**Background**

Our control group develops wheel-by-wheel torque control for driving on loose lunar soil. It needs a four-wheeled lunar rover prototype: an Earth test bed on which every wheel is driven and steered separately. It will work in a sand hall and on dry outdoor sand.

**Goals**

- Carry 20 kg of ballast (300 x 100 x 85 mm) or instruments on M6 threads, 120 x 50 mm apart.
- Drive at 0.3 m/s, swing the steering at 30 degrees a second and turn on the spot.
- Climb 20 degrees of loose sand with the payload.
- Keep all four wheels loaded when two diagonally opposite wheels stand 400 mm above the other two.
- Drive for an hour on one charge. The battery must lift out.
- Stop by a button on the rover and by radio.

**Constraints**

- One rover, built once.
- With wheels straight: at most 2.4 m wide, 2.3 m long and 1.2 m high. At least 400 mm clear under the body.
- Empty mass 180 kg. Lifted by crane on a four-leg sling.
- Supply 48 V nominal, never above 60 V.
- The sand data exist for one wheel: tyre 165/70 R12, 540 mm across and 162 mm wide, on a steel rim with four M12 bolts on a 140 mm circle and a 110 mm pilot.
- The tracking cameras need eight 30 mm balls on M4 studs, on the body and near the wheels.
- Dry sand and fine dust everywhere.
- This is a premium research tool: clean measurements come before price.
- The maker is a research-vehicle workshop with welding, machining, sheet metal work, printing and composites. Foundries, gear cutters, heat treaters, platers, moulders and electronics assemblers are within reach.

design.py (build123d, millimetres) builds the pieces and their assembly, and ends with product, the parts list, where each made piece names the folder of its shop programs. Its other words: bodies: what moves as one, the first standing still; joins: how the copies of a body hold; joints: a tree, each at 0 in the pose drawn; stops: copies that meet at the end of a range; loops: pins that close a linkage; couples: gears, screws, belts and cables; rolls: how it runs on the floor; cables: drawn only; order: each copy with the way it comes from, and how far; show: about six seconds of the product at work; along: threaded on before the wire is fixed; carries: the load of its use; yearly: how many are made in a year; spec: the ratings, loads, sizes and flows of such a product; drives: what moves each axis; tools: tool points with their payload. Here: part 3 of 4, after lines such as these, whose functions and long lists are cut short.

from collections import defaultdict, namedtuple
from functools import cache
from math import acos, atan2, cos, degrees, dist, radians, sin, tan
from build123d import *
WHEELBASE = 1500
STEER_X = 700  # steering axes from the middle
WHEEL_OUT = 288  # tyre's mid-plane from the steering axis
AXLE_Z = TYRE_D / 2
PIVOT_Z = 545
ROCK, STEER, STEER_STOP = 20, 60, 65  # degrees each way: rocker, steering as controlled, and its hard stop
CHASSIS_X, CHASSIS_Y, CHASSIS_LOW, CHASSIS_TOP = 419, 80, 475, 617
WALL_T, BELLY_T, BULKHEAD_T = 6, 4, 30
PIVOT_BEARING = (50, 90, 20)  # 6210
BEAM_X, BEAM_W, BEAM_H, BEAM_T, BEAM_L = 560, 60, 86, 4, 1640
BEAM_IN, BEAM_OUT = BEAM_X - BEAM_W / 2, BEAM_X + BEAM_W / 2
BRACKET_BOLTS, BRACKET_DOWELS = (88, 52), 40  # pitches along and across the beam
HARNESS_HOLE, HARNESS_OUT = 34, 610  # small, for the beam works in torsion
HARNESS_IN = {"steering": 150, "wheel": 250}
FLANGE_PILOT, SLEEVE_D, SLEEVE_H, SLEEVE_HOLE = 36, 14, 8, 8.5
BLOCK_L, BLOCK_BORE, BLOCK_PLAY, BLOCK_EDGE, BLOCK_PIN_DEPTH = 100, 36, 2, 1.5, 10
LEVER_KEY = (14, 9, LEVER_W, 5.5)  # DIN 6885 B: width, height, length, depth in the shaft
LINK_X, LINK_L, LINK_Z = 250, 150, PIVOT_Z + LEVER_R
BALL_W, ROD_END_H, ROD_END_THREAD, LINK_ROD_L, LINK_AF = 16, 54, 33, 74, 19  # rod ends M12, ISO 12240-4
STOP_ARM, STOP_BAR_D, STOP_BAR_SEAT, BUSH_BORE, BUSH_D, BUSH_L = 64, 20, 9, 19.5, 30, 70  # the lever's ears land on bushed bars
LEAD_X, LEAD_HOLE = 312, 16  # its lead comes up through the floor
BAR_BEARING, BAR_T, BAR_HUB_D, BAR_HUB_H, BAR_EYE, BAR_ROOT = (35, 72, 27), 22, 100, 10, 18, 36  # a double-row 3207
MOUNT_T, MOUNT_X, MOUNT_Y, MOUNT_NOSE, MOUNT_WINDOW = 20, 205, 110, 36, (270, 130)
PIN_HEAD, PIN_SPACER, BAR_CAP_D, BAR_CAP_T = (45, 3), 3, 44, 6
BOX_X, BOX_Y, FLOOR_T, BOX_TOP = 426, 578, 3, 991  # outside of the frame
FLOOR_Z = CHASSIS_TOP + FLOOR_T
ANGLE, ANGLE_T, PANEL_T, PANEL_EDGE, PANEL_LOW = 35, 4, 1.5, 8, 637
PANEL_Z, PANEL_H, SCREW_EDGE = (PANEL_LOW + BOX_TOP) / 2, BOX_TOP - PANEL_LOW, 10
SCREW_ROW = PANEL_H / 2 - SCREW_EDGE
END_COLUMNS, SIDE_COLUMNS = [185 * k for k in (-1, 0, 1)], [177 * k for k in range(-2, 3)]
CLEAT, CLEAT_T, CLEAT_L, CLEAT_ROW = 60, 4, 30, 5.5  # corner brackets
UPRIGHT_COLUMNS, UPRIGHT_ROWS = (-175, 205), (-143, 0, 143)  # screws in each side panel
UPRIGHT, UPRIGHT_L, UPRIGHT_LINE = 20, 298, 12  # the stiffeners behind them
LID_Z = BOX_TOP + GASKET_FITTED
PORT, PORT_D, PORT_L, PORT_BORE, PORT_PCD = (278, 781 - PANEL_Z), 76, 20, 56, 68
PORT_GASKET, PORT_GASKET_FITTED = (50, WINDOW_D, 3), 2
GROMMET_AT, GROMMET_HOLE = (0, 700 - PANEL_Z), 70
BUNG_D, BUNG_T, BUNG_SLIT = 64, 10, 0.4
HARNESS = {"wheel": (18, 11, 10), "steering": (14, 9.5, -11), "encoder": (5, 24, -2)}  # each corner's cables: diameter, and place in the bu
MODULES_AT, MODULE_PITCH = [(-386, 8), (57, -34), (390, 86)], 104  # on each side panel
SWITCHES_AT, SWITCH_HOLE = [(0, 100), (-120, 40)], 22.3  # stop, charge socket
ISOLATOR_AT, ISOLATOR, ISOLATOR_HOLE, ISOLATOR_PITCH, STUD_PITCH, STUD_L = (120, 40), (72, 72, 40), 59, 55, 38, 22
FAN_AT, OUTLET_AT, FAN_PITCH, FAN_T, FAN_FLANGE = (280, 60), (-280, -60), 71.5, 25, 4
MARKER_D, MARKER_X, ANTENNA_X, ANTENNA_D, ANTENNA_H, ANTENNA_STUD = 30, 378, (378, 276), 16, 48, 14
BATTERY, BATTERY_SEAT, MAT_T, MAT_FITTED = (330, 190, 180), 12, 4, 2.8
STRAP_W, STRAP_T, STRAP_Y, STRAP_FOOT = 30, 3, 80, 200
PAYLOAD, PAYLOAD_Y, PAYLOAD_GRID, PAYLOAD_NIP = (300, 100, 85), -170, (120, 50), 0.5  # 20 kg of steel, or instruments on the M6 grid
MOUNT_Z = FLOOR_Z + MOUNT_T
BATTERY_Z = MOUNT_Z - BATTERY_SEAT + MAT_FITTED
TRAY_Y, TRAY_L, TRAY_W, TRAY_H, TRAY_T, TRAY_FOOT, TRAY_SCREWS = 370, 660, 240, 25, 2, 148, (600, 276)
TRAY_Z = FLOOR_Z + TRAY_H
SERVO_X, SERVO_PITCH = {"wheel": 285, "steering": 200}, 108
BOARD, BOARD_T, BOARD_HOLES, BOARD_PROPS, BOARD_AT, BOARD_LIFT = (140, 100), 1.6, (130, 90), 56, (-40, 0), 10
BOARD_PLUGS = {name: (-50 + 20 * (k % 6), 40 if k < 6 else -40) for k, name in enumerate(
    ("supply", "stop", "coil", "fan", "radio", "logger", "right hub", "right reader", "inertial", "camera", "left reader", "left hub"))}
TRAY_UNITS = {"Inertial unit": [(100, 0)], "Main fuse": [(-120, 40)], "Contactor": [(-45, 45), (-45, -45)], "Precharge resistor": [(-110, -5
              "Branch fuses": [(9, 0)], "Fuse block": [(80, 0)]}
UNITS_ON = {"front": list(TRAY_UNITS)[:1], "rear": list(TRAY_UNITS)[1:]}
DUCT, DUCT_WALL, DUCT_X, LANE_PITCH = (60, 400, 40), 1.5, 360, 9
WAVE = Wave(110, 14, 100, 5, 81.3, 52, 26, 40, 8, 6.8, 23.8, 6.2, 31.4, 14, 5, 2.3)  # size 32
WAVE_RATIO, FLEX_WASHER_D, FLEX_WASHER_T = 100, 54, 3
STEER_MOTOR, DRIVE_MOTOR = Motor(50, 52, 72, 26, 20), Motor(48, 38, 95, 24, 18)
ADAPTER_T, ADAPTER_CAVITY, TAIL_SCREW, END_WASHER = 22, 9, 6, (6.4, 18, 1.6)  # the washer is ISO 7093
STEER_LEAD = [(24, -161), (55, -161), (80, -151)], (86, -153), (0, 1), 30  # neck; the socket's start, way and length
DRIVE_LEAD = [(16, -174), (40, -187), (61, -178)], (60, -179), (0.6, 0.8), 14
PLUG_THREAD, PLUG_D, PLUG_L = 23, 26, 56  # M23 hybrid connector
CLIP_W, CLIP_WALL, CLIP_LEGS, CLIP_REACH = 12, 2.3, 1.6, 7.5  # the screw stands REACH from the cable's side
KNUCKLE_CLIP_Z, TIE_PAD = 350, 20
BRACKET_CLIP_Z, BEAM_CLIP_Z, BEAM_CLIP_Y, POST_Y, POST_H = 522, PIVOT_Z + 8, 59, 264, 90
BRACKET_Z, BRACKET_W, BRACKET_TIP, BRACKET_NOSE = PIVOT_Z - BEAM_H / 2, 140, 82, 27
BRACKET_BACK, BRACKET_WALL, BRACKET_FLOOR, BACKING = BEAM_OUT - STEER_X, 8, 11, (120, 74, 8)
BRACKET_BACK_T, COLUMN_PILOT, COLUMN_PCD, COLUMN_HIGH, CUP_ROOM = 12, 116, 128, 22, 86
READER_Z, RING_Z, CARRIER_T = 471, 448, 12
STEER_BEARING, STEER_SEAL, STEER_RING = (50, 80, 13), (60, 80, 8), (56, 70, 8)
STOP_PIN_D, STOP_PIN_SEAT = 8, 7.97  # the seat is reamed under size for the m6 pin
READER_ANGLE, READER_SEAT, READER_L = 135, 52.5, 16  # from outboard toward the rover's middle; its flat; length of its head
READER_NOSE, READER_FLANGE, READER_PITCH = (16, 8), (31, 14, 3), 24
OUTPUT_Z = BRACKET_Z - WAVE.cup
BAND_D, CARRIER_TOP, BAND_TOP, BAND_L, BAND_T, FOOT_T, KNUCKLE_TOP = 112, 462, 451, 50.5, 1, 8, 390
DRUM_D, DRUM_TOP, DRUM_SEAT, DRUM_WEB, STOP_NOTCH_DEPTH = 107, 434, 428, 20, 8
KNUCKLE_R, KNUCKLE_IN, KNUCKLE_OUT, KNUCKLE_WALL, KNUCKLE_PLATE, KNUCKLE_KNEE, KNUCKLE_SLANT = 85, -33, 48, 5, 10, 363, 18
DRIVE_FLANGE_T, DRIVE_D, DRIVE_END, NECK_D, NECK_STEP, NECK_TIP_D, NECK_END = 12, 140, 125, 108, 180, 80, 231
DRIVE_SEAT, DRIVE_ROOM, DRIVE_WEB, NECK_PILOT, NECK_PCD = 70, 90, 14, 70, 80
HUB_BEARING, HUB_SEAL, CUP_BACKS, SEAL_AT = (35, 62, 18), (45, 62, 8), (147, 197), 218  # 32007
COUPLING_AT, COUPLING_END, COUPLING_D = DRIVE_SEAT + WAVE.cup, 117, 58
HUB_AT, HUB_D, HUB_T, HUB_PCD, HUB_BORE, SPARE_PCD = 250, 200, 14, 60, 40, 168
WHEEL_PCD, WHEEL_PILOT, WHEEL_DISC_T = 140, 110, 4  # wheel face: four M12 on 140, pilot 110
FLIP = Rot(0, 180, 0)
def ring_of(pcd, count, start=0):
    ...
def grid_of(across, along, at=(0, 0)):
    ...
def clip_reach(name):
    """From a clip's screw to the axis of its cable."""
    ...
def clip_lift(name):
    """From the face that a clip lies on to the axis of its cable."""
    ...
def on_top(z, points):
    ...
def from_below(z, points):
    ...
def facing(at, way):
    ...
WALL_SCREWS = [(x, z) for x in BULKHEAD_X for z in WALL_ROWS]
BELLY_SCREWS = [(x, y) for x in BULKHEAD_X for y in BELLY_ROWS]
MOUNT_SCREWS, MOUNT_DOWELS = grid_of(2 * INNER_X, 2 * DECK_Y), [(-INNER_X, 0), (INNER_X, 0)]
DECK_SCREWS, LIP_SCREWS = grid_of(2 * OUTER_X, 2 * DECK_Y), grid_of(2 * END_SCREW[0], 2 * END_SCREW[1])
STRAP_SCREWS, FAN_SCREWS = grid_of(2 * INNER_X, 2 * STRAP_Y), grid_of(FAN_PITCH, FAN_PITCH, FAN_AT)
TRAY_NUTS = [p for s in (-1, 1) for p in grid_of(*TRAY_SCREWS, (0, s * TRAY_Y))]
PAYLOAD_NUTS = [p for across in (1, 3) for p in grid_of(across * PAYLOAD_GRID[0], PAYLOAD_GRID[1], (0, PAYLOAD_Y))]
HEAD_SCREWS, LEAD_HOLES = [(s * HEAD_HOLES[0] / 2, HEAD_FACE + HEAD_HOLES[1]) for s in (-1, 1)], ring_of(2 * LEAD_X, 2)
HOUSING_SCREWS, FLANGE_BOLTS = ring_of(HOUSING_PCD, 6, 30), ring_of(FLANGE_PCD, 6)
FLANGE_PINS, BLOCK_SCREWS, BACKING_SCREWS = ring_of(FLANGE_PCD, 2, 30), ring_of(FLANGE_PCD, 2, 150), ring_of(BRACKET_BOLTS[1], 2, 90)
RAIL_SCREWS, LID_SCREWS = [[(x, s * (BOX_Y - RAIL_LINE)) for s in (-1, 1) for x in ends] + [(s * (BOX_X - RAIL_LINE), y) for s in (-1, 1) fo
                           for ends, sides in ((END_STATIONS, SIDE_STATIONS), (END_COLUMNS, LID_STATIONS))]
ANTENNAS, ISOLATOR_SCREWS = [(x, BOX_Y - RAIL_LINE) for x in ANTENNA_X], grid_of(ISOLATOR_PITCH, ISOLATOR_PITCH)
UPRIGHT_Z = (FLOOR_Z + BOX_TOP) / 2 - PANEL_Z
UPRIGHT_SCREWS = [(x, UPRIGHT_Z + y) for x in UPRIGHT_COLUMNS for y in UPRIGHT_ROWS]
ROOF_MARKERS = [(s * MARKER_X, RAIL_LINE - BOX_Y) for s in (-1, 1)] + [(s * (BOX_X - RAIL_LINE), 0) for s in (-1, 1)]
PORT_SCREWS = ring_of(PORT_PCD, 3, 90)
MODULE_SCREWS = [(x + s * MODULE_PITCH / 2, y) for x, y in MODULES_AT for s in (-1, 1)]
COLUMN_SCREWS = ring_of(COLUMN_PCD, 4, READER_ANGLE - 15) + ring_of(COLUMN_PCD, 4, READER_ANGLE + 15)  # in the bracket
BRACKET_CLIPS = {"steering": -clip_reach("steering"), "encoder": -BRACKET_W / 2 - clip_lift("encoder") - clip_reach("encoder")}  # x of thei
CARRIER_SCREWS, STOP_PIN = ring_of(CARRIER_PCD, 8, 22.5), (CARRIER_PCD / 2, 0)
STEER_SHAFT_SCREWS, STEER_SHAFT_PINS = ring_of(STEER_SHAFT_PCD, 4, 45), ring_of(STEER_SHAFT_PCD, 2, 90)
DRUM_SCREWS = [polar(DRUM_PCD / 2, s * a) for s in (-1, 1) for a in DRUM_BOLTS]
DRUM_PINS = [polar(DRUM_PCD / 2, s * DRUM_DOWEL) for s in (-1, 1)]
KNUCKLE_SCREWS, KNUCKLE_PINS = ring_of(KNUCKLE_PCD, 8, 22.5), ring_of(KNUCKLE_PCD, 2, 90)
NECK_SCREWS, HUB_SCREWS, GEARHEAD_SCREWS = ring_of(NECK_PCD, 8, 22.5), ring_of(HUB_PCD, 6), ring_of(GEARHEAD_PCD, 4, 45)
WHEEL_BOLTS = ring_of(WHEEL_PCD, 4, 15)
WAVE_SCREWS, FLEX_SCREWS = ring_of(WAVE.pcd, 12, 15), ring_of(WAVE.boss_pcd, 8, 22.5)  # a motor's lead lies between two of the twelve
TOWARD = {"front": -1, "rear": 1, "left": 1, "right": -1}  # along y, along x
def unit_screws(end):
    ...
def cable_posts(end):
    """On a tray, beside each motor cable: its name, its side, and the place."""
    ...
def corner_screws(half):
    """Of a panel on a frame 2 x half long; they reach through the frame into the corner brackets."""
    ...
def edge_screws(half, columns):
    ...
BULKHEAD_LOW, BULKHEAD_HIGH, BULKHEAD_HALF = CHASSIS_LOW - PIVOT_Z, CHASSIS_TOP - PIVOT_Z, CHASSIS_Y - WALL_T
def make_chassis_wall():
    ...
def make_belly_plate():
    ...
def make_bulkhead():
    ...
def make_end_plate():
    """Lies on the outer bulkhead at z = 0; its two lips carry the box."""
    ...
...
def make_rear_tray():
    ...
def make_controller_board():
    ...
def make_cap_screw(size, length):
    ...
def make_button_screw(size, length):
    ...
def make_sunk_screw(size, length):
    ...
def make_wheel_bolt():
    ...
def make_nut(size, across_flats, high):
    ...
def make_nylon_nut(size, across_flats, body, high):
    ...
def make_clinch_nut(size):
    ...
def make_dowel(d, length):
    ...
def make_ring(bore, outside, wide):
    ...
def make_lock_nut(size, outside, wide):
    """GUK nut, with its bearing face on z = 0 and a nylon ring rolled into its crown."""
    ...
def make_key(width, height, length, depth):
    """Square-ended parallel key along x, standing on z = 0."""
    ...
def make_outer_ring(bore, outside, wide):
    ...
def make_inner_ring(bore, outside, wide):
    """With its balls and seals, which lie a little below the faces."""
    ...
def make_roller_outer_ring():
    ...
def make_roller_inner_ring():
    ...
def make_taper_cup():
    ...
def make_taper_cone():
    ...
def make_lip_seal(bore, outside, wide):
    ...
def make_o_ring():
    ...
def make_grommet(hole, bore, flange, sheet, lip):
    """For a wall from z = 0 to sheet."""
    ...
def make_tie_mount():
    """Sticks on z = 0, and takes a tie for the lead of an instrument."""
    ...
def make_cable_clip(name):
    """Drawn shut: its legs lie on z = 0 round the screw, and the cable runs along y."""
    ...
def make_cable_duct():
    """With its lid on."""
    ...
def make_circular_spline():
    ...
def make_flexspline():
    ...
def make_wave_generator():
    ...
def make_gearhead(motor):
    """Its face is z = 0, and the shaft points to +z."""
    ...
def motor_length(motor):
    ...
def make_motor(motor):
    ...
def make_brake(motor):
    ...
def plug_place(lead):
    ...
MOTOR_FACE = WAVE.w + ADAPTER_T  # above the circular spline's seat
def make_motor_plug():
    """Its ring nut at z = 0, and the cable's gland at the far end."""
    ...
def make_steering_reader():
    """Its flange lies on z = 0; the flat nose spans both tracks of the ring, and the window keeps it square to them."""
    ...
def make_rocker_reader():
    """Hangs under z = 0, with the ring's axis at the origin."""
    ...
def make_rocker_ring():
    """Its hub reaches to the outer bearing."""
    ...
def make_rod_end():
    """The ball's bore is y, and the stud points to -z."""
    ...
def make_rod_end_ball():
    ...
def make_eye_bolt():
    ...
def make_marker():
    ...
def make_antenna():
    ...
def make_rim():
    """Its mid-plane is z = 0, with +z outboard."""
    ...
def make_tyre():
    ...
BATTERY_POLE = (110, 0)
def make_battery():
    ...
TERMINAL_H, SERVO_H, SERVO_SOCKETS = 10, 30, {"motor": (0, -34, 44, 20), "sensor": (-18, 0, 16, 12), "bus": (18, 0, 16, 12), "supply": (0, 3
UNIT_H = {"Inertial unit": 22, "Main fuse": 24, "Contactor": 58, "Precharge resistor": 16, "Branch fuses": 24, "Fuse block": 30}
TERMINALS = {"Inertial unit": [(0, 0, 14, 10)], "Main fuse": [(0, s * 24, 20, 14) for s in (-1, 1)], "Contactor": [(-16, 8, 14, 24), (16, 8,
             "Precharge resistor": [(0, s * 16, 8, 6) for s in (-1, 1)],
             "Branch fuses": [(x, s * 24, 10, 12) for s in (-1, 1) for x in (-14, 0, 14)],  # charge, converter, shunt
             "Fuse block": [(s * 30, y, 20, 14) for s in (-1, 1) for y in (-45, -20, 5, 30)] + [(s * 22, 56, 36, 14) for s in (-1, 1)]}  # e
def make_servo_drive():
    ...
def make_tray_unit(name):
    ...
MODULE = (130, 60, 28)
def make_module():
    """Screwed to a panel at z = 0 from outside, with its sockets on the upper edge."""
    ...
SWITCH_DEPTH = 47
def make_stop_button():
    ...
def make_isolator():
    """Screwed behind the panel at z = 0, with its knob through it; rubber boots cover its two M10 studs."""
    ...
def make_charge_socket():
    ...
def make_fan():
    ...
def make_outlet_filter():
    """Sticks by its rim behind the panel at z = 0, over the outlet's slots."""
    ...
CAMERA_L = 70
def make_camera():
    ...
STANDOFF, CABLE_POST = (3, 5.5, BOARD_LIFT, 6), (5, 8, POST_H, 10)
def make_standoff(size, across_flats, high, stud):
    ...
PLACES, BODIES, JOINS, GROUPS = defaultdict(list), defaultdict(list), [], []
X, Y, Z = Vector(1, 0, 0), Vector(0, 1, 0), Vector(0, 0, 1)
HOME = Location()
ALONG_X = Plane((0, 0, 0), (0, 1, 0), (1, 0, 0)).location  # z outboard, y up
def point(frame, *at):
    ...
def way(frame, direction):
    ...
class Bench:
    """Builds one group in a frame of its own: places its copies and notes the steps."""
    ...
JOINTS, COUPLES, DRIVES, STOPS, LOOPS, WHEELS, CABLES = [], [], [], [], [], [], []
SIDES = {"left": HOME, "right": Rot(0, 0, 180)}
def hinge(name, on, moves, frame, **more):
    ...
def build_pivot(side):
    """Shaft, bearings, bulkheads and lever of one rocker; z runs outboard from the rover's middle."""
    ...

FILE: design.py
def build_differential(rover):
    mount, bar = Bench("mount", Pos(0, 0, FLOOR_Z), "chassis"), Bench("differential", Pos(0, LINK_L, LINK_Z), "differential bar")
    plate = mount.put("Differential mount")
    mount.put("Bar pin", Pos(0, LINK_L, 0), -Z, into=plate)
    mount.put("Battery mat", Pos(0, 0, MOUNT_T - BATTERY_SEAT), Z, into=plate, join="glue")
    rover.take(mount, Z)
    rover.put("Dowel 8x24", on_top(CHASSIS_TOP - 10, MOUNT_DOWELS), Z, into=plate)  # these set the bulkheads; wall and belly screws are tightened after them
    rover.screw("Mount screw", on_top(MOUNT_Z, MOUNT_SCREWS))
    rover.put("Bar spacer", Pos(0, LINK_L, MOUNT_Z), Z)
    beam = bar.put("Differential bar", Pos(0, 0, BALL_W / 2))
    bar.bearing("Bar bearing", Pos(0, 0, BALL_W / 2 - BAR_HUB_H), -Z, 80, "differential bar", "chassis", beam)
    for side, s in (("left", 1), ("right", -1)):
        link = Bench(f"{side} link", Pos(s * LINK_X, 0, LINK_Z) * Rot(-90, 0, 0), f"{side} link")  # z runs from the lever to the bar
        start = (LINK_L - LINK_ROD_L) / 2
        link.put("Link rod", Pos(0, 0, start))  # half a turn of a rod end tilts the body by a quarter of a degree
        for end, seat, out, body in ((Rot(0, 0, 90) * FLIP, Pos(0, 0, start) * FLIP, -Z, f"{side} rocker"), (Pos(0, 0, LINK_L), Pos(0, 0, LINK_L - start), Z, "differential bar")):
            link.put("Jam nut", seat, out, 40)
            link.step(link.place("Rod end", end) + link.place("Rod end ball", end, body), out, 60)
        bar.take(link, -Z, 60)
        bar.screw("Link bolt", [Pos(s * LINK_X, 0, -BALL_W / 2) * FLIP])
        JOINTS.append({"name": f"{side} link", "type": "ball", "on": f"{side} rocker", "moves": f"{side} link", "at": [s * LINK_X, 0, LINK_Z], "axis": [0, 1, 0]})
        LOOPS.append({"between": [f"{side} link", "differential bar"], "type": "ball", "at": [s * LINK_X, LINK_L, LINK_Z], "axis": [0, 0, 1]})
    rover.take(bar, Z)
    rover.put("Bar cap", Pos(0, LINK_L, FLOOR_Z + STACK_TOP), Z)
    rover.screw("Bar screw", [Pos(0, LINK_L, FLOOR_Z + STACK_TOP + BAR_CAP_T)])  # to 20 N m
    for side, s in (("left", 1), ("right", -1)):
        rover.screw("Link bolt", [facing((s * (LINK_X + BALL_W / 2), 0, LINK_Z), X * s)], body=f"{side} rocker")
    hinge("differential bar", "chassis", "differential bar", Pos(0, LINK_L, LINK_Z))


def build_beam(rover, side):
    beam = Bench(f"{side} beam", SIDES[side] * Pos(BEAM_X, 0, PIVOT_Z) * ALONG_X, f"{side} rocker")
    tube = beam.put("Rocker beam")
    beam.put("Pivot block", Pos(0, 0, BEAM_T - BEAM_W / 2), X, BEAM_L / 2 + BLOCK_L)
    beam.screw("Sunk screw", from_below(-BEAM_W / 2, BLOCK_SCREWS))  # tightened while two gauge pins line up the dowels' hole and slot
    beam.put("Beam grommet", on_top(BEAM_W / 2 - BEAM_T, HARNESS_HOLES), Z, 30, into=tube, join="snap")
    for end in BEAM_ENDS:
        beam.put("Eye bolt", Pos(end, BEAM_H / 2, 0) * Rot(-90, 0, 0) * Rot(0, 0, degrees(atan2(BEAM_X, -end))), Y)  # ring in line with the sling's leg
        beam.put("Eye nut", Pos(end, BEAM_H / 2 - BEAM_T, 0) * Rot(90, 0, 0), path=[way(beam.frame, Y * -30), way(beam.frame, X * (end / 5))])
        beam.put("Backing plate", Pos(end, 0, BEAM_W / 2 - BEAM_T - BACKING[2]), X * (end / abs(end)), 150)
    beam.screw("Sunk screw", on_top(BEAM_W / 2, SUNK_SCREWS))
    rover.take(beam, Vector(way(beam.frame, Z)))
    fitter, block_face = Bench(side, beam.frame, beam.body), BEAM_T - BEAM_W / 2 + BLOCK_T
    fitter.put("Flange sleeve", on_top(block_face, FLANGE_BOLTS), Z)
    fitter.screw("Flange bolt", on_top(block_face + SLEEVE_H, FLANGE_BOLTS), 100)
    rover.steps += fitter.steps


def fit_reducer(bench, kind, seat, output):
    """Circular spline and flexspline, in a frame whose z points to the motor."""
    bench.put(f"{kind} flexspline", seat, Vector(way(seat, Z)), 100, output)
    washer = seat * Pos(0, 0, WAVE.boss_t - WAVE.cup)
    bench.put(f"{kind} washer", washer, Vector(way(seat, Z)), 100, output)
    bench.screw(f"{kind} flexspline screw", [washer * at for at in on_top(FLEX_WASHER_T, FLEX_SCREWS)], 100, output)
    bench.put(f"{kind} circular spline", seat, Vector(way(seat, Z)))
    return washer


def fit_motor(bench, joint, kind, lead, seat, clock, **rating):
    """Gearmotor, adapter and wave generator go in as one; clock turns the lead to its side."""
    rotor = f"{joint} rotor"
    unit = Bench(f"{joint} motor", bench.frame * seat * Rot(0, 0, clock), bench.body)
    face = Pos(0, 0, MOTOR_FACE) * FLIP
    case = [name for part in ("gearhead", "motor", "brake", "encoder") for name in unit.place(f"{kind} {part}", face)]
    shaft = unit.place(f"{kind} motor shaft", face, rotor)
    unit.step(case + shaft)
    unit.put(f"{kind} adapter", Pos(0, 0, WAVE.w), -Z)
    unit.screw("Gearhead screw", from_below(MOTOR_FACE - 5, GEARHEAD_SCREWS))
    unit.put(f"{kind} O-ring", Pos(0, 0, WAVE.w + GROOVE_Z + GROOVE_W / 2), -Z, 30)
    generator = unit.put(f"{kind} wave generator", HOME, -Z, body=rotor)
    unit.put(f"{kind} end washer", FLIP, -Z, body=rotor)
    unit.screw(f"{kind} end screw", [Pos(0, 0, -END_WASHER[2]) * FLIP], body=rotor)
    bench.take(unit, Vector(way(seat, Z)), 120)
    bench.screw(f"{kind} spline screw", [seat * at for at in on_top(MOTOR_FACE, WAVE_SCREWS)], 230)
    plug = seat * Rot(0, 0, clock) * face * plug_place(lead)
    bench.screw("Motor plug", [plug], 10)
    axis = next(j for j in JOINTS if j["name"] == joint)
    JOINTS.append({"name": rotor, "type": "hinge", "on": bench.body, "moves": rotor, "at": point(unit.frame, 0, 0, 0), "axis": axis["axis"]})
    COUPLES.append({"follows": rotor, "drive": joint, "ratio": -WAVE_RATIO, "between": [generator[0], generator[0].replace("wave generator", "flexspline")], "unit": True})
    DRIVES.append({"joint": joint, "by": [case[1], shaft[0]], "brake": True, **rating})
    return bench.frame * plug, case[3:]

def build_column(corner, frame, rocker, inward):
    """The steering unit; inward is the way along y to the rover's middle."""
    knuckle = f"{corner} knuckle"
    spindle, carrier, column = Bench(f"{corner} spindle", frame, knuckle), Bench(f"{corner} carrier", frame, rocker), Bench(f"{corner} column", frame, rocker)
    shaft = spindle.put("Steering shaft", Pos(0, 0, OUTPUT_Z))
    spindle.put("Steering encoder ring", Pos(0, 0, OUTPUT_Z + RING_LOW), Z, into=shaft, join="glue")
    spindle.bearing("Steering bearing", Pos(0, 0, RING_Z), -Z, 60, rocker, knuckle)
    spindle.put("Dowel 8x24", on_top(OUTPUT_Z + SHAFT_LOW - 12, STEER_SHAFT_PINS), -Z, into=shaft)
    ring = carrier.put("Seal carrier", Pos(0, 0, CARRIER_Z))
    carrier.put("Steering seal", Pos(0, 0, CARRIER_Z + SEAL_SEAT - STEER_SEAL[2]), -Z, into=ring)
    carrier.put("Stop pin", Pos(*STOP_PIN, DRUM_TOP - STOP_NOTCH_DEPTH + 1), -Z, into=ring)  # reaches on into the housing
    carrier.put("Drum band", Pos(0, 0, BAND_TOP - BAND_L), -Z, into=ring, join="glue")
    seat = Pos(0, 0, BRACKET_Z) * Rot(0, 0, READER_ANGLE * inward)
    housing = column.put("Steering housing", seat)
    column.put("Dowel 6x16", seat * Pos(COLUMN_PCD / 2, 0, -8), Z, into=housing)
    column.take(spindle, -Z, 80)
    column.take(carrier, -Z, 100)
    column.screw("Carrier screw", from_below(CARRIER_Z + 4.5, CARRIER_SCREWS))
    column.put("Seal sleeve", Pos(0, 0, DRUM_TOP), -Z, body=knuckle)
    drum = column.put("Steering drum", Pos(0, 0, KNUCKLE_TOP), -Z, body=knuckle)
    column.screw("Drum screw", from_below(DRUM_SEAT - DRUM_WEB, STEER_SHAFT_SCREWS), body=knuckle)
    column.put("Dowel 6x16", on_top(KNUCKLE_TOP - 8, DRUM_PINS), -Z, body=knuckle, into=drum)
    fit_reducer(column, "Steering", Pos(0, 0, BRACKET_Z), knuckle)
    head = seat * READER_PLANE.location
    column.put("Steering reader", head, Vector(way(head, Z)), 40)
    column.screw("Steering reader screw", [head * at for at in on_top(READER_FLANGE[2], ring_of(READER_PITCH, 2))], 40)
    hinge(f"{corner} steering", rocker, knuckle, frame * Pos(0, 0, RING_Z), range=[-STEER, STEER])
    return column


def build_hub(corner, frame):
    """Neck, axle and reducer; z runs outboard from the steering axis."""
    wheel = f"{corner} wheel"
    axle, hub = Bench(f"{corner} axle", frame, wheel), Bench(f"{corner} hub", frame, f"{corner} knuckle")
    shaft = axle.put("Axle", Pos(0, 0, HUB_AT))
    inner, outer = Pos(0, 0, CUP_BACKS[0]) * FLIP, Pos(0, 0, CUP_BACKS[1])
    neck = hub.put("Hub neck", Pos(0, 0, DRIVE_END))
    hub.bearing("Hub bearing", outer, Z, 60, hub.body, wheel, neck)
    hub.put("Hub seal", Pos(0, 0, SEAL_AT + HUB_SEAL[2]) * FLIP, Z, into=neck)
    axle.put("Hub disc", Pos(0, 0, HUB_AT), Z)
    axle.screw("Hub screw", on_top(HUB_AT + HUB_RECESS[1], HUB_SCREWS))
    hub.take(axle, Z, 200)
    hub.bearing("Hub bearing", inner, -Z, 90, hub.body, wheel, neck)
    hub.screw("Axle lock nut", [Pos(0, 0, CUP_BACKS[0] - HUB_BEARING[2]) * FLIP], body=wheel)  # sets the preload
    hub.put("Coupling", Pos(0, 0, COUPLING_AT), -Z, body=wheel, into=shaft, join="glue")
    housing = hub.put("Drive housing", Pos(0, 0, KNUCKLE_OUT), -Z, 100)
    hub.screw("Neck screw", from_below(DRIVE_END - DRIVE_WEB, NECK_SCREWS), 120)
    hub.put("Dowel 6x16", on_top(KNUCKLE_OUT - 8, KNUCKLE_PINS), -Z, into=housing)
    washer = fit_reducer(hub, "Drive", Pos(0, 0, DRIVE_SEAT) * FLIP, wheel)
    hub.screw("Axle end screw", [washer * Pos(0, 0, FLEX_WASHER_T)], body=wheel)
    hinge(wheel, hub.body, wheel, frame * Pos(0, 0, WHEEL_OUT))
    JOINTS[-1]["axis"] = [1, 0, 0]
    return hub


def build_corner(rover, end, side):
    corner, rocker = f"{end} {side}", f"{side} rocker"
    y = TOWARD[end] * WHEELBASE / 2
    frame = Pos(0, y, 0) * SIDES[side] * Pos(STEER_X, 0, 0)  # x outboard
    inward = 1 if (end == "front") == (side == "left") else -1
    axle = frame * Pos(0, 0, AXLE_Z) * ALONG_X
    unit, drive = Bench(f"{corner} corner", frame, rocker), Bench(corner, axle, f"{corner} knuckle")
    drive.steps = unit.steps
    bracket = unit.put("Steering bracket" if inward > 0 else "Mirrored steering bracket", Pos(0, 0, BRACKET_Z))
    unit.put("Dowel 6x16", [facing((BRACKET_BACK - BEAM_T, s * BRACKET_DOWELS / 2, PIVOT_Z), X) for s in (-1, 1)], -X, into=bracket)
    unit.take(build_column(corner, frame, rocker, inward), -Z, 60)
    unit.screw("Column screw", on_top(BRACKET_Z + BRACKET_FLOOR, COLUMN_SCREWS), 120)
    steer_plug, tail = fit_motor(unit, f"{corner} steering", "Steering", STEER_LEAD, Pos(0, 0, BRACKET_Z), -90 * inward, rated=137, peak=300, speed=30)
    top = BRACKET_Z + MOTOR_FACE + motor_length(STEER_MOTOR)
    unit.put("Marker cap", Pos(0, 0, top), Z, into=tail, join="glue")
    unit.screw("Marker", [Pos(0, 0, top + CAP_H)])
    knuckle = drive.put("Knuckle", Pos(0, 0, KNUCKLE_OUT), -Y)
    unit.screw("Knuckle bolt", from_below(KNUCKLE_TOP - KNUCKLE_PLATE, DRUM_SCREWS), 250, drive.body)
    unit.take(build_hub(corner, axle), X, 100)
    drive.screw("Drive housing screw", from_below(KNUCKLE_OUT - KNUCKLE_PLATE, KNUCKLE_SCREWS), 120)
    drive_plug, _ = fit_motor(drive, f"{corner} wheel", "Drive", DRIVE_LEAD, Pos(0, 0, DRIVE_SEAT) * FLIP, -90 - 60 * inward, rated=120, peak=120, speed=75)
    fitter = Bench(corner, frame, rocker)
    fitter.steps = drive.steps = rover.steps
    fitter.take(unit, X)
    fitter.screw("Bracket bolt", [facing((BRACKET_BACK - BEAM_T - BACKING[2], v, z), -X) for v, z in grid_of(*BRACKET_BOLTS, (0, PIVOT_Z))], 90)
    legs = fitter.clip("wheel", (BEAM_IN + BEAM_T - STEER_X, -inward * BEAM_CLIP_Y, BEAM_CLIP_Z), X, -Z, Y * -inward)
    fitter.screw("Clip bolt", [legs * Pos(0, 0, -CLIP_LEGS - BEAM_T) * FLIP])
    fitter.screw("Clip nut", [legs], 20)
    for name, x in BRACKET_CLIPS.items():
        fitter.screw("Clip screw", [fitter.clip(name, (x, inward * BRACKET_W / 2, BRACKET_CLIP_Z), Y * inward, X)])
    fitter.body = drive.body
    legs = fitter.clip("wheel", (0, -inward * KNUCKLE_R, KNUCKLE_CLIP_Z), Y * -inward, -Z)
    fitter.screw("Clip bolt", [legs])
    fitter.screw("Clip nut", [legs * Pos(0, 0, -CLIP_LEGS - KNUCKLE_WALL) * FLIP], 20)
    fitter.put("Tie mount", facing((0, inward * KNUCKLE_R, KNUCKLE_CLIP_Z), Y * inward), Y * inward, 40, into=knuckle, join="glue")
    middle = Pos(0, 0, WHEEL_OUT)
    tyre = drive.step(drive.place("Rim", middle, f"{corner} wheel") + drive.place("Tyre", middle, f"{corner} wheel"), Z, 150)[1]
    drive.screw("Wheel bolt", on_top(HUB_AT + HUB_T + WHEEL_DISC_T, WHEEL_BOLTS), 150, f"{corner} wheel")
    WHEELS.append([f"{corner} wheel", tyre])
    return frame, inward, steer_plug, drive_plug


def wall_frame(turn, depth):
    """A panel's inner face: x along it, y up from its middle, z outward."""
    return Rot(0, 0, turn) * Pos(0, -depth, PANEL_Z) * Rot(90, 0, 0)


FRONT, LEFT, REAR, RIGHT = wall_frame(0, BOX_Y), wall_frame(90, BOX_X), wall_frame(180, BOX_Y), wall_frame(270, BOX_X)
LOWER_RAIL, UPPER_RAIL = Pos(0, FLOOR_Z - PANEL_Z, 0) * Rot(-90, 0, 0), Pos(0, BOX_TOP - PANEL_Z, 0) * Rot(-90, 0, 0) * FLIP
SIDE_MODULES = {"left": ("Data logger", "CAN hub", "Radio"), "right": ("Converter", "CAN hub", "Shunt clamp")}


def build_end_wall(name, frame):
    wall = Bench(f"{name} wall", frame, "chassis")
    sheet = wall.put(f"{name.capitalize()} panel")
    corners = [Pos(s * BOX_X, 0, 0) * Rot(-90, 0, 0) * Rot(0, 0, 45 + 45 * s) for s in (-1, 1)]  # z up, legs inward
    wall.put("Post", [at * Pos(0, 0, FLOOR_Z - PANEL_Z) for at in corners], -Z)
    wall.put("Lower end rail", LOWER_RAIL, -Z)
    wall.put("Upper end rail" if name == "front" else "Antenna rail", UPPER_RAIL, -Z)
    low = Pos(ANGLE_T, ANGLE_T, -SCREW_ROW - CLEAT_ROW)
    wall.put("Corner bracket", [at * turn * low for at in corners for turn in (HOME, Rot(0, 0, 90) * Rot(180, 0, 0))], -Z)
    wall.screw("Corner screw", on_top(PANEL_T, corner_screws(BOX_X)))
    wall.screw("Panel screw", on_top(PANEL_T, edge_screws(BOX_X, END_COLUMNS)))
    if name == "front":
        wall.put("Port gasket", Pos(*PORT, PANEL_T), Z)
        wall.put("Port window", Pos(*PORT, PANEL_T + PORT_GASKET_FITTED), Z)
        wall.put("Port bezel", Pos(*PORT, PANEL_T), Z)
        wall.put("Camera", Pos(*PORT), -Z)
        wall.screw("Camera screw", [Pos(*PORT) * at for at in from_below(-3, PORT_SCREWS)])
    else:
        for piece, at in zip(("Stop button", "Charge socket"), SWITCHES_AT):
            wall.put(piece, Pos(*at, PANEL_T), Z)
        wall.screw("Panel nut", from_below(0, SWITCHES_AT))
        wall.put("Isolator", Pos(*ISOLATOR_AT), -Z)
        wall.screw("Box screw", [Pos(*ISOLATOR_AT) * at for at in on_top(PANEL_T, ISOLATOR_SCREWS)])
        wall.put("Outlet filter", Pos(*OUTLET_AT), -Z, into=sheet, join="glue")
        wall.put("Fan", Pos(*FAN_AT), -Z)
        wall.screw("Fan screw", on_top(PANEL_T, FAN_SCREWS))
        for screws, out in ((FAN_SCREWS[:2], -Y), (FAN_SCREWS[2:], Y)):  # between the fan's flanges
            wall.put("Fan nut", from_below(-FAN_FLANGE, screws), path=[way(frame, Z * -8), way(frame, out * 20)])
    return wall


def build_side_wall(side, frame):
    wall = Bench(f"{side} wall", frame, "chassis")
    sheet = wall.put("Side panel")
    grommet = wall.put("Side grommet", Pos(*GROMMET_AT), Z, 30, into=sheet, join="snap")
    wall.put("Harness bung", Pos(*GROMMET_AT, (PANEL_T - BUNG_T) / 2), Z, 30, into=grommet)
    for piece, at in zip(SIDE_MODULES[side], MODULES_AT):
        wall.put(piece, Pos(*at), -Z)
    wall.screw("Box screw", on_top(PANEL_T, MODULE_SCREWS))
    wall.put("Upright", [Pos(x - UPRIGHT_LINE, UPRIGHT_Z) * Rot(-90, 0, 0) for x in UPRIGHT_COLUMNS], -Z)
    wall.screw("Panel screw", on_top(PANEL_T, UPRIGHT_SCREWS))
    return wall


def build_tray(end):
    s = TOWARD[end]
    shelf = Bench(f"{end} tray", Pos(0, s * TRAY_Y, TRAY_Z), "chassis")
    sheet = shelf.put(f"{end.capitalize()} tray", Pos(0, 0, -TRAY_H))
    shelf.put("Unit nut", from_below(-TRAY_T, unit_screws(end)), -Z, into=sheet)
    shelf.put("Servo drive", [Pos(side * x, 0, 0) * Rot(0, 0, 90 - 90 * s) for side in (-1, 1) for x in SERVO_X.values()], Z)
    for unit in UNITS_ON[end]:
        shelf.put(unit, on_top(0, TRAY_UNITS[unit]), Z)
    shelf.screw("Unit screw", on_top(3, unit_screws(end)))
    posts = [at for *_, at in cable_posts(end)]
    shelf.put("Tray nut", from_below(-TRAY_T, posts), -Z, into=sheet)
    shelf.screw("Cable post", on_top(0, posts))
    shelf.screw("Clip screw", [shelf.clip(name, (*at, POST_H), Z, X * side) for name, side, at in cable_posts(end)])
    if end == "front":
        shelf.put("Board nut", from_below(-TRAY_T, STANDOFFS), -Z, into=sheet)
        shelf.screw("Standoff", on_top(0, STANDOFFS))
        shelf.put("Controller board", Pos(*BOARD_AT, BOARD_LIFT), Z)
        shelf.screw("Board screw", on_top(BOARD_LIFT + BOARD_T, STANDOFFS))
    return shelf


def build_floor(rover):
    floor = Bench("floor", HOME, "chassis")
    sheet = floor.put("Floor", Pos(0, 0, CHASSIS_TOP))
    floor.put("Tray nut", from_below(CHASSIS_TOP, TRAY_NUTS), -Z, into=sheet)
    floor.put("Payload nut", from_below(CHASSIS_TOP, PAYLOAD_NUTS), -Z, into=sheet)
    floor.put("Floor grommet", on_top(CHASSIS_TOP, LEAD_HOLES), Z, 30, into=sheet, join="snap")
    rover.take(floor, Z)
    return sheet


def build_rover():
    rover = Bench("rover", HOME, "chassis")
    rover.put("Belly plate", Pos(0, 0, CHASSIS_LOW - BELLY_T))
    for side in SIDES:
        rover.take(build_pivot(side), Z, 200)
    rover.screw("Belly screw", from_below(CHASSIS_LOW - BELLY_T, BELLY_SCREWS))
    for turn in SIDES.values():
        face = turn * Pos(0, -BULKHEAD_HALF, PIVOT_Z) * Rot(90, 0, 0)
        rover.put("Chassis wall", face, Z, 200)
        rover.screw("Wall screw", [face * at for at in on_top(WALL_T, WALL_SCREWS)])
    floor = build_floor(rover)
    build_differential(rover)
    rover.put("Cable duct", on_top(FLOOR_Z, ring_of(2 * DUCT_X, 2)), Z, into=floor, join="glue")
    for side in SIDES:
        build_beam(rover, side)
    corners = {(end, side): build_corner(rover, end, side) for end in ("front", "rear") for side in SIDES}
    rover.put("Battery", Pos(0, 0, BATTERY_Z), Z, 200)
    rover.put("Battery strap", on_top(MOUNT_Z, [(0, -STRAP_Y), (0, STRAP_Y)]), Z, 220)
    rover.screw("Strap screw", on_top(MOUNT_Z + STRAP_T, STRAP_SCREWS))
    for end in ("front", "rear"):
        rover.take(build_tray(end), Z)
        rover.screw("Tray screw", on_top(FLOOR_Z + TRAY_T, grid_of(*TRAY_SCREWS, (0, TOWARD[end] * TRAY_Y))))
    rover.put("Payload strap", on_top(FLOOR_Z, [(0, PAYLOAD_Y + s * PAYLOAD_GRID[1] / 2) for s in (-1, 1)]), Z, 220)
    rover.screw("Strap screw", on_top(FLOOR_Z + STRAP_T, PAYLOAD_NUTS[4:]))
    rover.put("Lower side rail", [frame * LOWER_RAIL for frame in (LEFT, RIGHT)], Z)
    rover.screw("Deck screw", on_top(FLOOR_Z + ANGLE_T, DECK_SCREWS))
    rover.screw("Lip screw", on_top(FLOOR_Z + ANGLE_T, LIP_SCREWS))
    for name, frame in (("front", FRONT), ("rear", REAR)):
        rover.take(build_end_wall(name, frame), Z, 400)
    rover.screw("Box screw", from_below(CHASSIS_TOP, RAIL_SCREWS))
    for side, frame in (("left", LEFT), ("right", RIGHT)):
        out = Vector(way(frame, Z))
        rover.put("Upper side rail", frame * UPPER_RAIL, out)
        rover.take(build_side_wall(side, frame), out, 80)
        rover.screw("Corner screw", [frame * at for at in on_top(PANEL_T, corner_screws(BOX_Y))])
        rover.screw("Panel screw", [frame * at for at in on_top(PANEL_T, edge_screws(BOX_Y, SIDE_COLUMNS))])
    rover.put("Antenna", on_top(BOX_TOP, ANTENNAS), Z)
    rover.screw("Antenna nut", from_below(BOX_TOP - ANGLE_T, ANTENNAS), 30)
    rover.put("Lid gasket", Pos(0, 0, BOX_TOP), Z)
    rover.put("Lid", Pos(0, 0, LID_Z), Z)
    rover.screw("Box screw", on_top(LID_Z + PANEL_T, LID_SCREWS))
    rover.screw("Marker", on_top(LID_Z + PANEL_T, ROOF_MARKERS))
    return rover, corners


ROVER, CORNERS = build_rover()


# ======== Cables ========
BEND, WALL_CROSSING = 3.3, 58  # radius in diameters; angle at which cables pass the beam's wall
BLACK, RED, GREY = "black rubber", "red plastic", "grey plastic"


def cable(d, finish, corners):
    """Lays a cable along corners (body, point), with each corner rounded."""
    bodies, at = [body for body, _ in corners], [Vector(p) for _, p in corners]
    legs = [(b - a).normalized() for a, b in zip(at, at[1:])]
    through = [(bodies[0], at[0], legs[0])]
    for body, corner, into, out in zip(bodies[1:], at[1:], legs, legs[1:]):
        half = acos(min(1, into.dot(out))) / 2
        back, crown = BEND * d * tan(half), corner + (out - into).normalized() * BEND * d * (1 / cos(half) - 1)
        arc = [(body, corner - into * back, into), (body, crown, (into + out).normalized()), (body, corner + out * back, out)]
        through += arc if half > 0.25 else arc[::2]
    through.append((bodies[-1], at[-1], legs[-1]))
    CABLES.append({"d": d, "finish": finish, "through": [[body, [round(v, 1) for v in p], [round(v, 3) for v in heading]] for body, p, heading in through]})


def on(body, *points, frame=HOME):
    return [(body, point(frame, *p)) for p in points]


def rising(x, y, z):
    """A terminal that opens upward: the cable's corners from it up to a height."""
    return lambda height: [(x, y, z), (x, y, height)]


def servo_socket(end, side, joint, socket):
    (x, y, *_), s = SERVO_SOCKETS[socket], TOWARD[end]
    return rising(TOWARD[side] * SERVO_X[joint] + s * x, s * (TRAY_Y + y), TRAY_Z + SERVO_H + TERMINAL_H)


def terminal(unit, k, dx=0, dy=0, copy=0):
    (x, y, *_), at = TERMINALS[unit][k], TRAY_UNITS[unit][copy]
    return rising(at[0] + x + dx, (-TRAY_Y if unit in UNITS_ON["front"] else TRAY_Y) + at[1] + y + dy, TRAY_Z + UNIT_H[unit] + TERMINAL_H)


def board_plug(name):
    x, y = BOARD_PLUGS[name]
    return rising(BOARD_AT[0] + x, BOARD_AT[1] + y - TRAY_Y, TRAY_Z + BOARD_LIFT + BOARD_T + 1)


def module_socket(side, module, k):
    x, y = MODULES_AT[SIDE_MODULES[side].index(module)]
    return rising(*point(LEFT if side == "left" else RIGHT, x + 20 * k, y + MODULE[1] / 2 + 8, -MODULE[2] / 2))


def wall_terminal(frame, x, y, depth, lead):
    """A terminal that points into the box, whatever the cable's height."""
    return lambda height: [point(frame, x, y, -depth), point(frame, x, y, -depth - lead)]


def wire(d, finish, start, end, height, *via):
    cable(d, finish, on("chassis", *start(height), *[(*p, height) if len(p) == 2 else p for p in via], *end(height)[::-1]))


def ducted(d, finish, side, lane, front, front_height, rear, rear_height):
    """Between the trays, cables run in the floor ducts, so that the battery lifts out."""
    x, y, z = (DUCT_X + LANE_PITCH * (lane - 2.5)) * (1 if side == "left" else -1), DUCT[1] / 2 + 50, FLOOR_Z + DUCT_WALL + d / 2 + 0.5
    cable(d, finish, on("chassis", *front(front_height), (x, -y, front_height), (x, -y, z), (x, y, z), (x, y, rear_height), *rear(rear_height)[::-1]))


def lay_corner(end, side):
    """Two motor cables and the steering encoder's lead: out of the box, across the rocker axis and along the beam."""
    frame, inward, steer_plug, drive_plug = CORNERS[end, side]
    sx, sy, rocker, knuckle = TOWARD[side], TOWARD[end], f"{side} rocker", f"{end} {side} knuckle"
    mirrored = lambda body, *points: on(body, *[(sx * x, sy * y, z) for x, y, z in points])
    exit_z, end_y, wall_x, beam_x = PANEL_Z + GROMMET_AT[1], WHEELBASE / 2, BEAM_OUT - BEAM_T / 2, BEAM_IN + BEAM_T + clip_lift("wheel")
    slanted = lambda x, hole, sense, z: (x, hole + sense * (wall_x - x) / tan(radians(WALL_CROSSING)), z)  # on the line through a hole in the beam

    def lay(name, start, turn_x, hole, beam_z, rest):
        d, y, up = HARNESS[name]
        inside = mirrored("chassis", (turn_x, y, exit_z + up), (545 + up / 2, y, exit_z + up))
        drop = BEAM_OUT + 32 + up
        outside = mirrored(rocker, (drop, y, 630 + up / 2), (drop, y, beam_z), slanted(drop, hole, 1, beam_z), slanted(beam_x, hole, 1, beam_z))
        cable(d, BLACK, start + inside + outside + rest)

    def over_post(name):
        z = TRAY_Z + POST_H + clip_lift(name)
        return on("chassis", *servo_socket(end, side, name, "motor")(z)) + mirrored("chassis", (SERVO_X[name], POST_Y - 30, z))

    low, knuckle_y, knuckle_z = BEAM_CLIP_Z - clip_reach("wheel"), end_y + KNUCKLE_R + clip_lift("wheel"), KNUCKLE_CLIP_Z - clip_reach("wheel")
    loop = mirrored(rocker, (beam_x, 400, PIVOT_Z), (beam_x, 480, low - 12), (beam_x, 660, low - 12), (beam_x, 740, low), (beam_x, end_y + 100, low), (STEER_X - 112, end_y + 185, 440))
    loop += mirrored(knuckle, (STEER_X + 66, end_y + 250, knuckle_z), (STEER_X + 66, knuckle_y, knuckle_z), (STEER_X - 18, knuckle_y, knuckle_z))
    lay("wheel", over_post("wheel"), 300, HARNESS_IN["wheel"], PIVOT_Z, loop + on(knuckle, (0, 0, PLUG_L + 23), (0, 0, PLUG_L), frame=drive_plug))
    z, clip_y = PIVOT_Z - 3, end_y - BRACKET_W / 2 - clip_lift("steering")
    loop = mirrored(rocker, (beam_x, 250, z + 21), (beam_x, 460, z + 21), slanted(beam_x, HARNESS_OUT, -1, z), slanted(634, HARNESS_OUT, -1, z), (616, HARNESS_OUT - 12, 420))
    loop += mirrored(rocker, (STEER_X, clip_y, 420), (STEER_X, clip_y, BRACKET_CLIP_Z + 20))
    lay("steering", over_post("steering"), 305, HARNESS_IN["steering"], z, loop + on(rocker, (0, 0, PLUG_L + 12), (0, 0, PLUG_L), frame=steer_plug))
    z, clip = PIVOT_Z + 8, BRACKET_W / 2 + clip_lift("encoder")
    loop = mirrored(rocker, (beam_x, 250, z + 22), (beam_x, 460, z + 22), slanted(beam_x, HARNESS_OUT, -1, z), slanted(STEER_X - clip, HARNESS_OUT, -1, z))
    loop += mirrored(rocker, (STEER_X - clip, end_y - clip, z), (STEER_X - clip, end_y - clip, READER_Z))
    reader = frame * Rot(0, 0, READER_ANGLE * inward) * Pos(READER_SEAT + READER_L, 0, READER_Z)
    start = on("chassis", *servo_socket(end, side, "steering", "sensor")(785)) + mirrored("chassis", (326, 154, 785))
    lay("encoder", start, 326, HARNESS_IN["steering"], z, loop + on(rocker, (0, 0, 0), frame=reader))


def lay_box():
    plus, minus = [rising(s * BATTERY_POLE[0], 0, BATTERY_Z + BATTERY[2] + 12) for s in (-1, 1)]
    stop, charger = [lambda s, at=at: wall_terminal(REAR, at[0] + 5 * s, at[1], SWITCH_DEPTH - PANEL_T, 50) for at in SWITCHES_AT]
    isolator = lambda s: wall_terminal(REAR, ISOLATOR_AT[0] + s * STUD_PITCH / 2, ISOLATOR_AT[1], ISOLATOR[2] + STUD_L, 35)
    first, second = [lambda k, dy=0, copy=copy: terminal("Contactor", k, dy=dy, copy=copy) for copy in (0, 1)]
    wire(8, RED, plus, terminal("Main fuse", 0, dy=-4), 860)
    wire(8, RED, terminal("Main fuse", 1, -5), isolator(1), 790)
    wire(8, RED, isolator(-1), first(1, 7), 810)
    wire(8, RED, first(0), second(0, 7), 760)
    wire(8, RED, second(1, 7), terminal("Fuse block", 8, 10), 770)
    wire(3, RED, second(0, -3), terminal("Precharge resistor", 1), 735)
    wire(3, RED, terminal("Precharge resistor", 0), second(1, -9), 745)
    wire(8, BLACK, minus, terminal("Fuse block", 9, -12), 860)
    wire(6, RED, terminal("Main fuse", 1, 5), terminal("Branch fuses", 3), 725, (-40, 470))
    wire(6, RED, first(1, -7), terminal("Branch fuses", 1), 736)
    wire(6, RED, second(1, -2), terminal("Branch fuses", 2), 750)
    wire(4, RED, terminal("Branch fuses", 0), charger(1), 785, (60, 440))
    wire(4, BLACK, charger(-1), terminal("Fuse block", 9, 14), 800)
    wire(4, RED, terminal("Branch fuses", 4), module_socket("right", "Converter", -1), 930)
    wire(4, BLACK, terminal("Fuse block", 9, -3), module_socket("right", "Converter", -2), 940)
    ducted(4, RED, "right", 4, module_socket("right", "Shunt clamp", -1), 960, terminal("Branch fuses", 5), 905)
    ducted(4, BLACK, "right", 5, module_socket("right", "Shunt clamp", -2), 968, terminal("Fuse block", 9, 5), 950)
    servos = [(end, side, joint) for side in ("right", "left") for end in ("front", "rear") for joint in SERVO_X]
    for k, (end, side, joint) in enumerate(servos):
        fuse, supply, height = terminal("Fuse block", k), servo_socket(end, side, joint, "supply"), 800 + 9 * (k % 4)
        if end == "front":
            ducted(7, GREY, side, k % 2, supply, height, fuse, height)
        else:
            wire(7, GREY, fuse, supply, height)
        port = (k % 2 + 1) * (1 if (end == "rear") == (side == "left") else -1)
        wire(5, GREY, module_socket(side, "CAN hub", port), servo_socket(end, side, joint, "bus"), 845 + 7 * (k % 2))
    ducted(5, GREY, "right", 2, board_plug("supply"), 817, module_socket("right", "Converter", 2), 880)
    ducted(5, GREY, "right", 3, board_plug("fan"), 825, wall_terminal(REAR, FAN_AT[0] - 30, FAN_AT[1] + 27, FAN_T, 30), 892)
    ducted(5, GREY, "left", 2, board_plug("coil"), 838, terminal("Contactor", 2, 4, -4, copy=1), 875)
    wire(4, GREY, terminal("Contactor", 2, -4, copy=1), terminal("Contactor", 2, -4), 782)
    ducted(5, GREY, "left", 3, board_plug("stop"), 875, stop(0), 914)
    ducted(5, GREY, "left", 4, board_plug("radio"), 895, module_socket("left", "Radio", -2), 965)
    wire(5, GREY, board_plug("logger"), module_socket("left", "Data logger", 1), 885)
    wire(5, GREY, board_plug("inertial"), terminal("Inertial unit", 0), 725)
    wire(5, GREY, board_plug("camera"), wall_terminal(FRONT, PORT[0] - 8, PORT[1], CAMERA_L, 30), 770)
    for side, s in (("left", 1), ("right", -1)):
        head_z, low = PIVOT_Z + HEAD_SCREWS[0][1], 666  # round the payload, and under the harness
        reader = [(s * ROCKER_RING_X, 0, head_z), (s * LEAD_X, 0, head_z), (s * LEAD_X, 0, low)]
        wire(4, GREY, board_plug(f"{side} reader"), lambda _, reader=reader: reader, 712, (s * 134, -280), (s * 165, -235), (s * LEAD_X, -200, low))
        wire(5, GREY, board_plug(f"{side} hub"), module_socket(side, "CAN hub", 0), 865)
    wire(5, GREY, wall_terminal(FRONT, PORT[0] + 8, PORT[1], CAMERA_L, 40), module_socket("left", "Data logger", -2), 890, (330, -465))
    for k, (x, y) in enumerate(ANTENNAS):
        wire(3, BLACK, module_socket("left", "Radio", 2 - k), lambda _, x=x, y=y: [(x, y, BOX_TOP - ANTENNA_STUD), (x, y, 955)], 955)


for corner in CORNERS:
    lay_corner(*corner)
lay_box()


def copies(piece, shape):
    return [at * shape for at in PLACES[piece]]


if __name__ == "__main__":
    assembly = Compound(children=[
        *copies("Belly plate", make_belly_plate()),  # Belly plate
        *copies("Chassis wall", make_chassis_wall()),  # Chassis wall
        *copies("Bulkhead", make_bulkhead()),  # Bulkhead
        *copies("End plate", make_end_plate()),  # End plate
        *copies("Pivot housing", make_pivot_housing()),  # Pivot housing
        *copies("Pivot shaft", make_pivot_shaft()),  # Pivot shaft
        *copies("Pivot spacer", make_pivot_spacer()),  # Pivot spacer
        *copies("Lever spacer", make_lever_spacer()),  # Lever spacer
        *copies("Rocker lever", make_rocker_lever()),  # Rocker lever
        *copies("Stop bar", make_stop_bar()),  # Stop bar
        *copies("Differential mount", make_differential_mount()),  # Differential mount
        *copies("Differential bar", make_differential_bar()),  # Differential bar
        *copies("Bar pin", make_bar_pin()),  # Bar pin
        *copies("Bar spacer", make_bar_spacer()),  # Bar spacer
        *copies("Bar cap", make_bar_cap()),  # Bar cap
        *copies("Link rod", make_link_rod()),  # Link rod
        *copies("Rocker beam", make_rocker_beam()),  # Rocker beam
        *copies("Pivot block", make_pivot_block()),  # Pivot block
        *copies("Flange sleeve", make_flange_sleeve()),  # Flange sleeve
        *copies("Backing plate", make_backing_plate()),  # Backing plate

        *copies("Steering bracket", make_steering_bracket()),  # Steering bracket
        *copies("Mirrored steering bracket", make_mirrored_steering_bracket()),  # Mirrored steering bracket
        *copies("Steering housing", make_steering_housing()),  # Steering housing
        *copies("Steering shaft", make_steering_shaft()),  # Steering shaft
        *copies("Seal carrier", make_seal_carrier()),  # Seal carrier
        *copies("Seal sleeve", make_seal_sleeve()),  # Seal sleeve
        *copies("Steering drum", make_steering_drum()),  # Steering drum
        *copies("Drum band", make_drum_band()),  # Drum band
        *copies("Steering adapter", make_motor_adapter()),  # Steering adapter
        *copies("Steering washer", make_flexspline_washer()),  # Steering washer
        *copies("Marker cap", make_marker_cap()),  # Marker cap
        *copies("Knuckle", make_knuckle()),  # Knuckle
        *copies("Drive housing", make_drive_housing()),  # Drive housing
        *copies("Hub neck", make_hub_neck()),  # Hub neck
        *copies("Axle", make_axle()),  # Axle
        *copies("Coupling", make_coupling()),  # Coupling
        *copies("Hub disc", make_hub_disc()),  # Hub disc
        *copies("Drive adapter", make_motor_adapter()),  # Drive adapter
        *copies("Drive washer", make_flexspline_washer()),  # Drive washer
        *copies("Floor", make_floor()),  # Floor
        *copies("Post", make_post()),  # Post
        *copies("Lower end rail", make_lower_end_rail()),  # Lower end rail
        *copies("Upper end rail", make_upper_end_rail()),  # Upper end rail
        *copies("Antenna rail", make_antenna_rail()),  # Antenna rail
        *copies("Lower side rail", make_lower_side_rail()),  # Lower side rail
        *copies("Upper side rail", make_upper_side_rail()),  # Upper side rail
        *copies("Corner bracket", make_corner_bracket()),  # Corner bracket
        *copies("Upright", make_upright()),  # Upright
        *copies("Front panel", make_front_panel()),  # Front panel
        *copies("Rear panel", make_rear_panel()),  # Rear panel
        *copies("Side panel", make_side_panel()),  # Side panel
        *copies("Lid", make_lid()),  # Lid
        *copies("Lid gasket", make_lid_gasket()),  # Lid gasket
        *copies("Port bezel", make_port_bezel()),  # Port bezel
        *copies("Port window", make_port_window()),  # Port window
        *copies("Port gasket", make_port_gasket()),  # Port gasket
        *copies("Harness bung", make_harness_bung()),  # Harness bung
        *copies("Battery mat", make_battery_mat()),  # Battery mat
        *copies("Battery strap", make_battery_strap()),  # Battery strap
        *copies("Payload strap", make_payload_strap()),  # Payload strap
        *copies("Front tray", make_front_tray()),  # Front tray
        *copies("Rear tray", make_rear_tray()),  # Rear tray
        *copies("Controller board", make_controller_board()),  # Controller board
        *copies("Belly screw", make_button_screw(6, 12)),  # Belly screw
        *copies("Wall screw", make_button_screw(6, 16)),  # Wall screw
        *copies("Pivot housing screw", make_cap_screw(6, 25)),  # Pivot housing screw
        *copies("Pinch screw", make_cap_screw(8, 30)),  # Pinch screw
        *copies("Mount screw", make_cap_screw(8, 35)),  # Mount screw
        *copies("Deck screw", make_cap_screw(8, 20)),  # Deck screw
        *copies("Lip screw", make_cap_screw(6, 16)),  # Lip screw
        *copies("Link bolt", make_cap_screw(12, 35)),  # Link bolt
        *copies("Bar screw", make_cap_screw(10, 20)),  # Bar screw
        *copies("Flange bolt", make_cap_screw(8, 75)),  # Flange bolt
        *copies("Sunk screw", make_sunk_screw(5, 12)),  # Sunk screw
        *copies("Jam nut", make_nut(12, 18, 6)),  # Jam nut
        *copies("Eye nut", make_nylon_nut(10, 16, 8.4, 11.4)),  # Eye nut
        *copies("Antenna nut", make_nut(10, 16, 5)),  # Antenna nut
        *copies("Bracket bolt", make_cap_screw(8, 25)),  # Bracket bolt
        *copies("Column screw", make_cap_screw(6, 20)),  # Column screw
        *copies("Carrier screw", make_cap_screw(4, 16)),  # Carrier screw
        *copies("Drum screw", make_cap_screw(8, 35)),  # Drum screw
        *copies("Knuckle bolt", make_cap_screw(8, 25)),  # Knuckle bolt
        *copies("Gearhead screw", make_cap_screw(5, 12)),  # Gearhead screw
        *copies("Steering spline screw", make_cap_screw(5, 45)),  # Steering spline screw
        *copies("Steering flexspline screw", make_cap_screw(8, 20)),  # Steering flexspline screw
        *copies("Steering end screw", make_cap_screw(6, 12)),  # Steering end screw
        *copies("Drive housing screw", make_cap_screw(6, 20)),  # Drive housing screw
        *copies("Neck screw", make_cap_screw(5, 25)),  # Neck screw
        *copies("Drive spline screw", make_cap_screw(5, 45)),  # Drive spline screw
        *copies("Drive flexspline screw", make_cap_screw(8, 20)),  # Drive flexspline screw
        *copies("Drive end screw", make_cap_screw(6, 12)),  # Drive end screw
        *copies("Axle end screw", make_button_screw(6, 12)),  # Axle end screw
        *copies("Hub screw", make_cap_screw(8, 20)),  # Hub screw
        *copies("Wheel bolt", make_wheel_bolt()),  # Wheel bolt
        *copies("Panel screw", make_button_screw(4, 6)),  # Panel screw
        *copies("Box screw", make_button_screw(4, 8)),  # Box screw
        *copies("Corner screw", make_button_screw(4, 10)),  # Corner screw
        *copies("Fan screw", make_button_screw(4, 12)),  # Fan screw
        *copies("Fan nut", make_nylon_nut(4, 7, 3.2, 5)),  # Fan nut
        *copies("Unit nut", make_clinch_nut(4)),  # Unit nut
        *copies("Tray nut", make_clinch_nut(5)),  # Tray nut
        *copies("Board nut", make_clinch_nut(3)),  # Board nut
        *copies("Payload nut", make_clinch_nut(6)),  # Payload nut
        *copies("Camera screw", make_cap_screw(4, 14)),  # Camera screw
        *copies("Unit screw", make_cap_screw(4, 8)),  # Unit screw
        *copies("Board screw", make_cap_screw(3, 6)),  # Board screw
        *copies("Strap screw", make_cap_screw(6, 14)),  # Strap screw
        *copies("Tray screw", make_button_screw(5, 8)),  # Tray screw
        *copies("Clip screw", make_button_screw(5, 10)),  # Clip screw
        *copies("Clip bolt", make_button_screw(5, 16)),  # Clip bolt
        *copies("Clip nut", make_nylon_nut(5, 8, 4.7, 6.2)),  # Clip nut
        *copies("Steering reader screw", make_cap_screw(3, 8)),  # Steering reader screw
        *copies("Rocker reader screw", make_cap_screw(3, 16)),  # Rocker reader screw
        *copies("Dowel 8x24", make_dowel(8, 24)),  # Dowel 8x24
        *copies("Dowel 6x16", make_dowel(6, 16)),  # Dowel 6x16
        *copies("Stop pin", make_dowel(STOP_PIN_D, 30)),  # Stop pin
        *copies("Steering O-ring", make_o_ring()),  # Steering O-ring
        *copies("Drive O-ring", make_o_ring()),  # Drive O-ring
        *copies("Steering end washer", make_ring(*END_WASHER)),  # Steering end washer
        *copies("Drive end washer", make_ring(*END_WASHER)),  # Drive end washer
        *copies("Pivot lock nut", make_lock_nut(50, 68, 14)),  # Pivot lock nut
        *copies("Axle lock nut", make_lock_nut(35, 50, 11)),  # Axle lock nut
        *copies("Lever key", make_key(*LEVER_KEY)),  # Lever key
        *copies("Panel nut", make_nut(22, 27, 3)),  # Panel nut
        *copies("Standoff", make_standoff(*STANDOFF)),  # Standoff
        *copies("Cable post", make_standoff(*CABLE_POST)),  # Cable post
        *copies("Eye bolt", make_eye_bolt()),  # Eye bolt
        *copies("Pivot bearing outer ring", make_outer_ring(*PIVOT_BEARING)),  # Pivot bearing outer ring
        *copies("Pivot bearing inner ring", make_inner_ring(*PIVOT_BEARING)),  # Pivot bearing inner ring
        *copies("Bar bearing outer ring", make_outer_ring(*BAR_BEARING)),  # Bar bearing outer ring
        *copies("Bar bearing inner ring", make_inner_ring(*BAR_BEARING)),  # Bar bearing inner ring
        *copies("Steering bearing outer ring", make_roller_outer_ring()),  # Steering bearing outer ring
        *copies("Steering bearing inner ring", make_roller_inner_ring()),  # Steering bearing inner ring
        *copies("Hub bearing outer ring", make_taper_cup()),  # Hub bearing outer ring
        *copies("Hub bearing inner ring", make_taper_cone()),  # Hub bearing inner ring
        *copies("Pivot seal", make_lip_seal(*PIVOT_SEAL)),  # Pivot seal
        *copies("Steering seal", make_lip_seal(*STEER_SEAL)),  # Steering seal
        *copies("Hub seal", make_lip_seal(*HUB_SEAL)),  # Hub seal
        *copies("Rod end", make_rod_end()),  # Rod end
        *copies("Rod end ball", make_rod_end_ball()),  # Rod end ball
        *copies("Stop bush", make_ring(BUSH_BORE, BUSH_D, BUSH_L)),  # Stop bush
        *copies("Tie mount", make_tie_mount()),  # Tie mount
        *copies("Wheel cable clip", make_cable_clip("wheel")),  # Wheel cable clip
        *copies("Steering cable clip", make_cable_clip("steering")),  # Steering cable clip
        *copies("Encoder cable clip", make_cable_clip("encoder")),  # Encoder cable clip
        *copies("Cable duct", make_cable_duct()),  # Cable duct
        *copies("Beam grommet", make_grommet(HARNESS_HOLE, 28, 39, BEAM_T, 3)),  # Beam grommet
        *copies("Side grommet", make_grommet(GROMMET_HOLE, 62, 80, PANEL_T, 6)),  # Side grommet
        *copies("Floor grommet", make_grommet(LEAD_HOLE, 6, 19, FLOOR_T, 2)),  # Floor grommet
        *copies("Rim", make_rim()),  # Rim
        *copies("Tyre", make_tyre()),  # Tyre
        *copies("Steering encoder ring", make_ring(*STEER_RING)),  # Steering encoder ring
        *copies("Steering reader", make_steering_reader()),  # Steering reader
        *copies("Rocker encoder ring", make_rocker_ring()),  # Rocker encoder ring
        *copies("Rocker reader", make_rocker_reader()),  # Rocker reader
        *copies("Motor plug", make_motor_plug()),  # Motor plug
        *copies("Marker", make_marker()),  # Marker
        *copies("Antenna", make_antenna()),  # Antenna
        *copies("Battery", make_battery()),  # Battery
        *copies("Servo drive", make_servo_drive()),  # Servo drive
        *copies("Inertial unit", make_tray_unit("Inertial unit")),  # Inertial unit
        *copies("Main fuse", make_tray_unit("Main fuse")),  # Main fuse
        *copies("Contactor", make_tray_unit("Contactor")),  # Contactor
        *copies("Precharge resistor", make_tray_unit("Precharge resistor")),  # Precharge resistor
        *copies("Branch fuses", make_tray_unit("Branch fuses")),  # Branch fuses
        *copies("Fuse block", make_tray_unit("Fuse block")),  # Fuse block
        *copies("Data logger", make_module()),  # Data logger
        *copies("CAN hub", make_module()),  # CAN hub
        *copies("Radio", make_module()),  # Radio
        *copies("Converter", make_module()),  # Converter
        *copies("Shunt clamp", make_module()),  # Shunt clamp
        *copies("Stop button", make_stop_button()),  # Stop button
        *copies("Isolator", make_isolator()),  # Isolator
        *copies("Charge socket", make_charge_socket()),  # Charge socket
        *copies("Fan", make_fan()),  # Fan
        *copies("Outlet filter", make_outlet_filter()),  # Outlet filter
        *copies("Camera", make_camera()),  # Camera
        *copies("Steering circular spline", make_circular_spline()),  # Steering circular spline
        *copies("Steering flexspline", make_flexspline()),  # Steering flexspline
        *copies("Steering wave generator", make_wave_generator()),  # Steering wave generator
        *copies("Steering gearhead", make_gearhead(STEER_MOTOR)),  # Steering gearhead
        *copies("Steering motor", make_motor(STEER_MOTOR)),  # Steering motor
        *copies("Steering brake", make_brake(STEER_MOTOR)),  # Steering brake
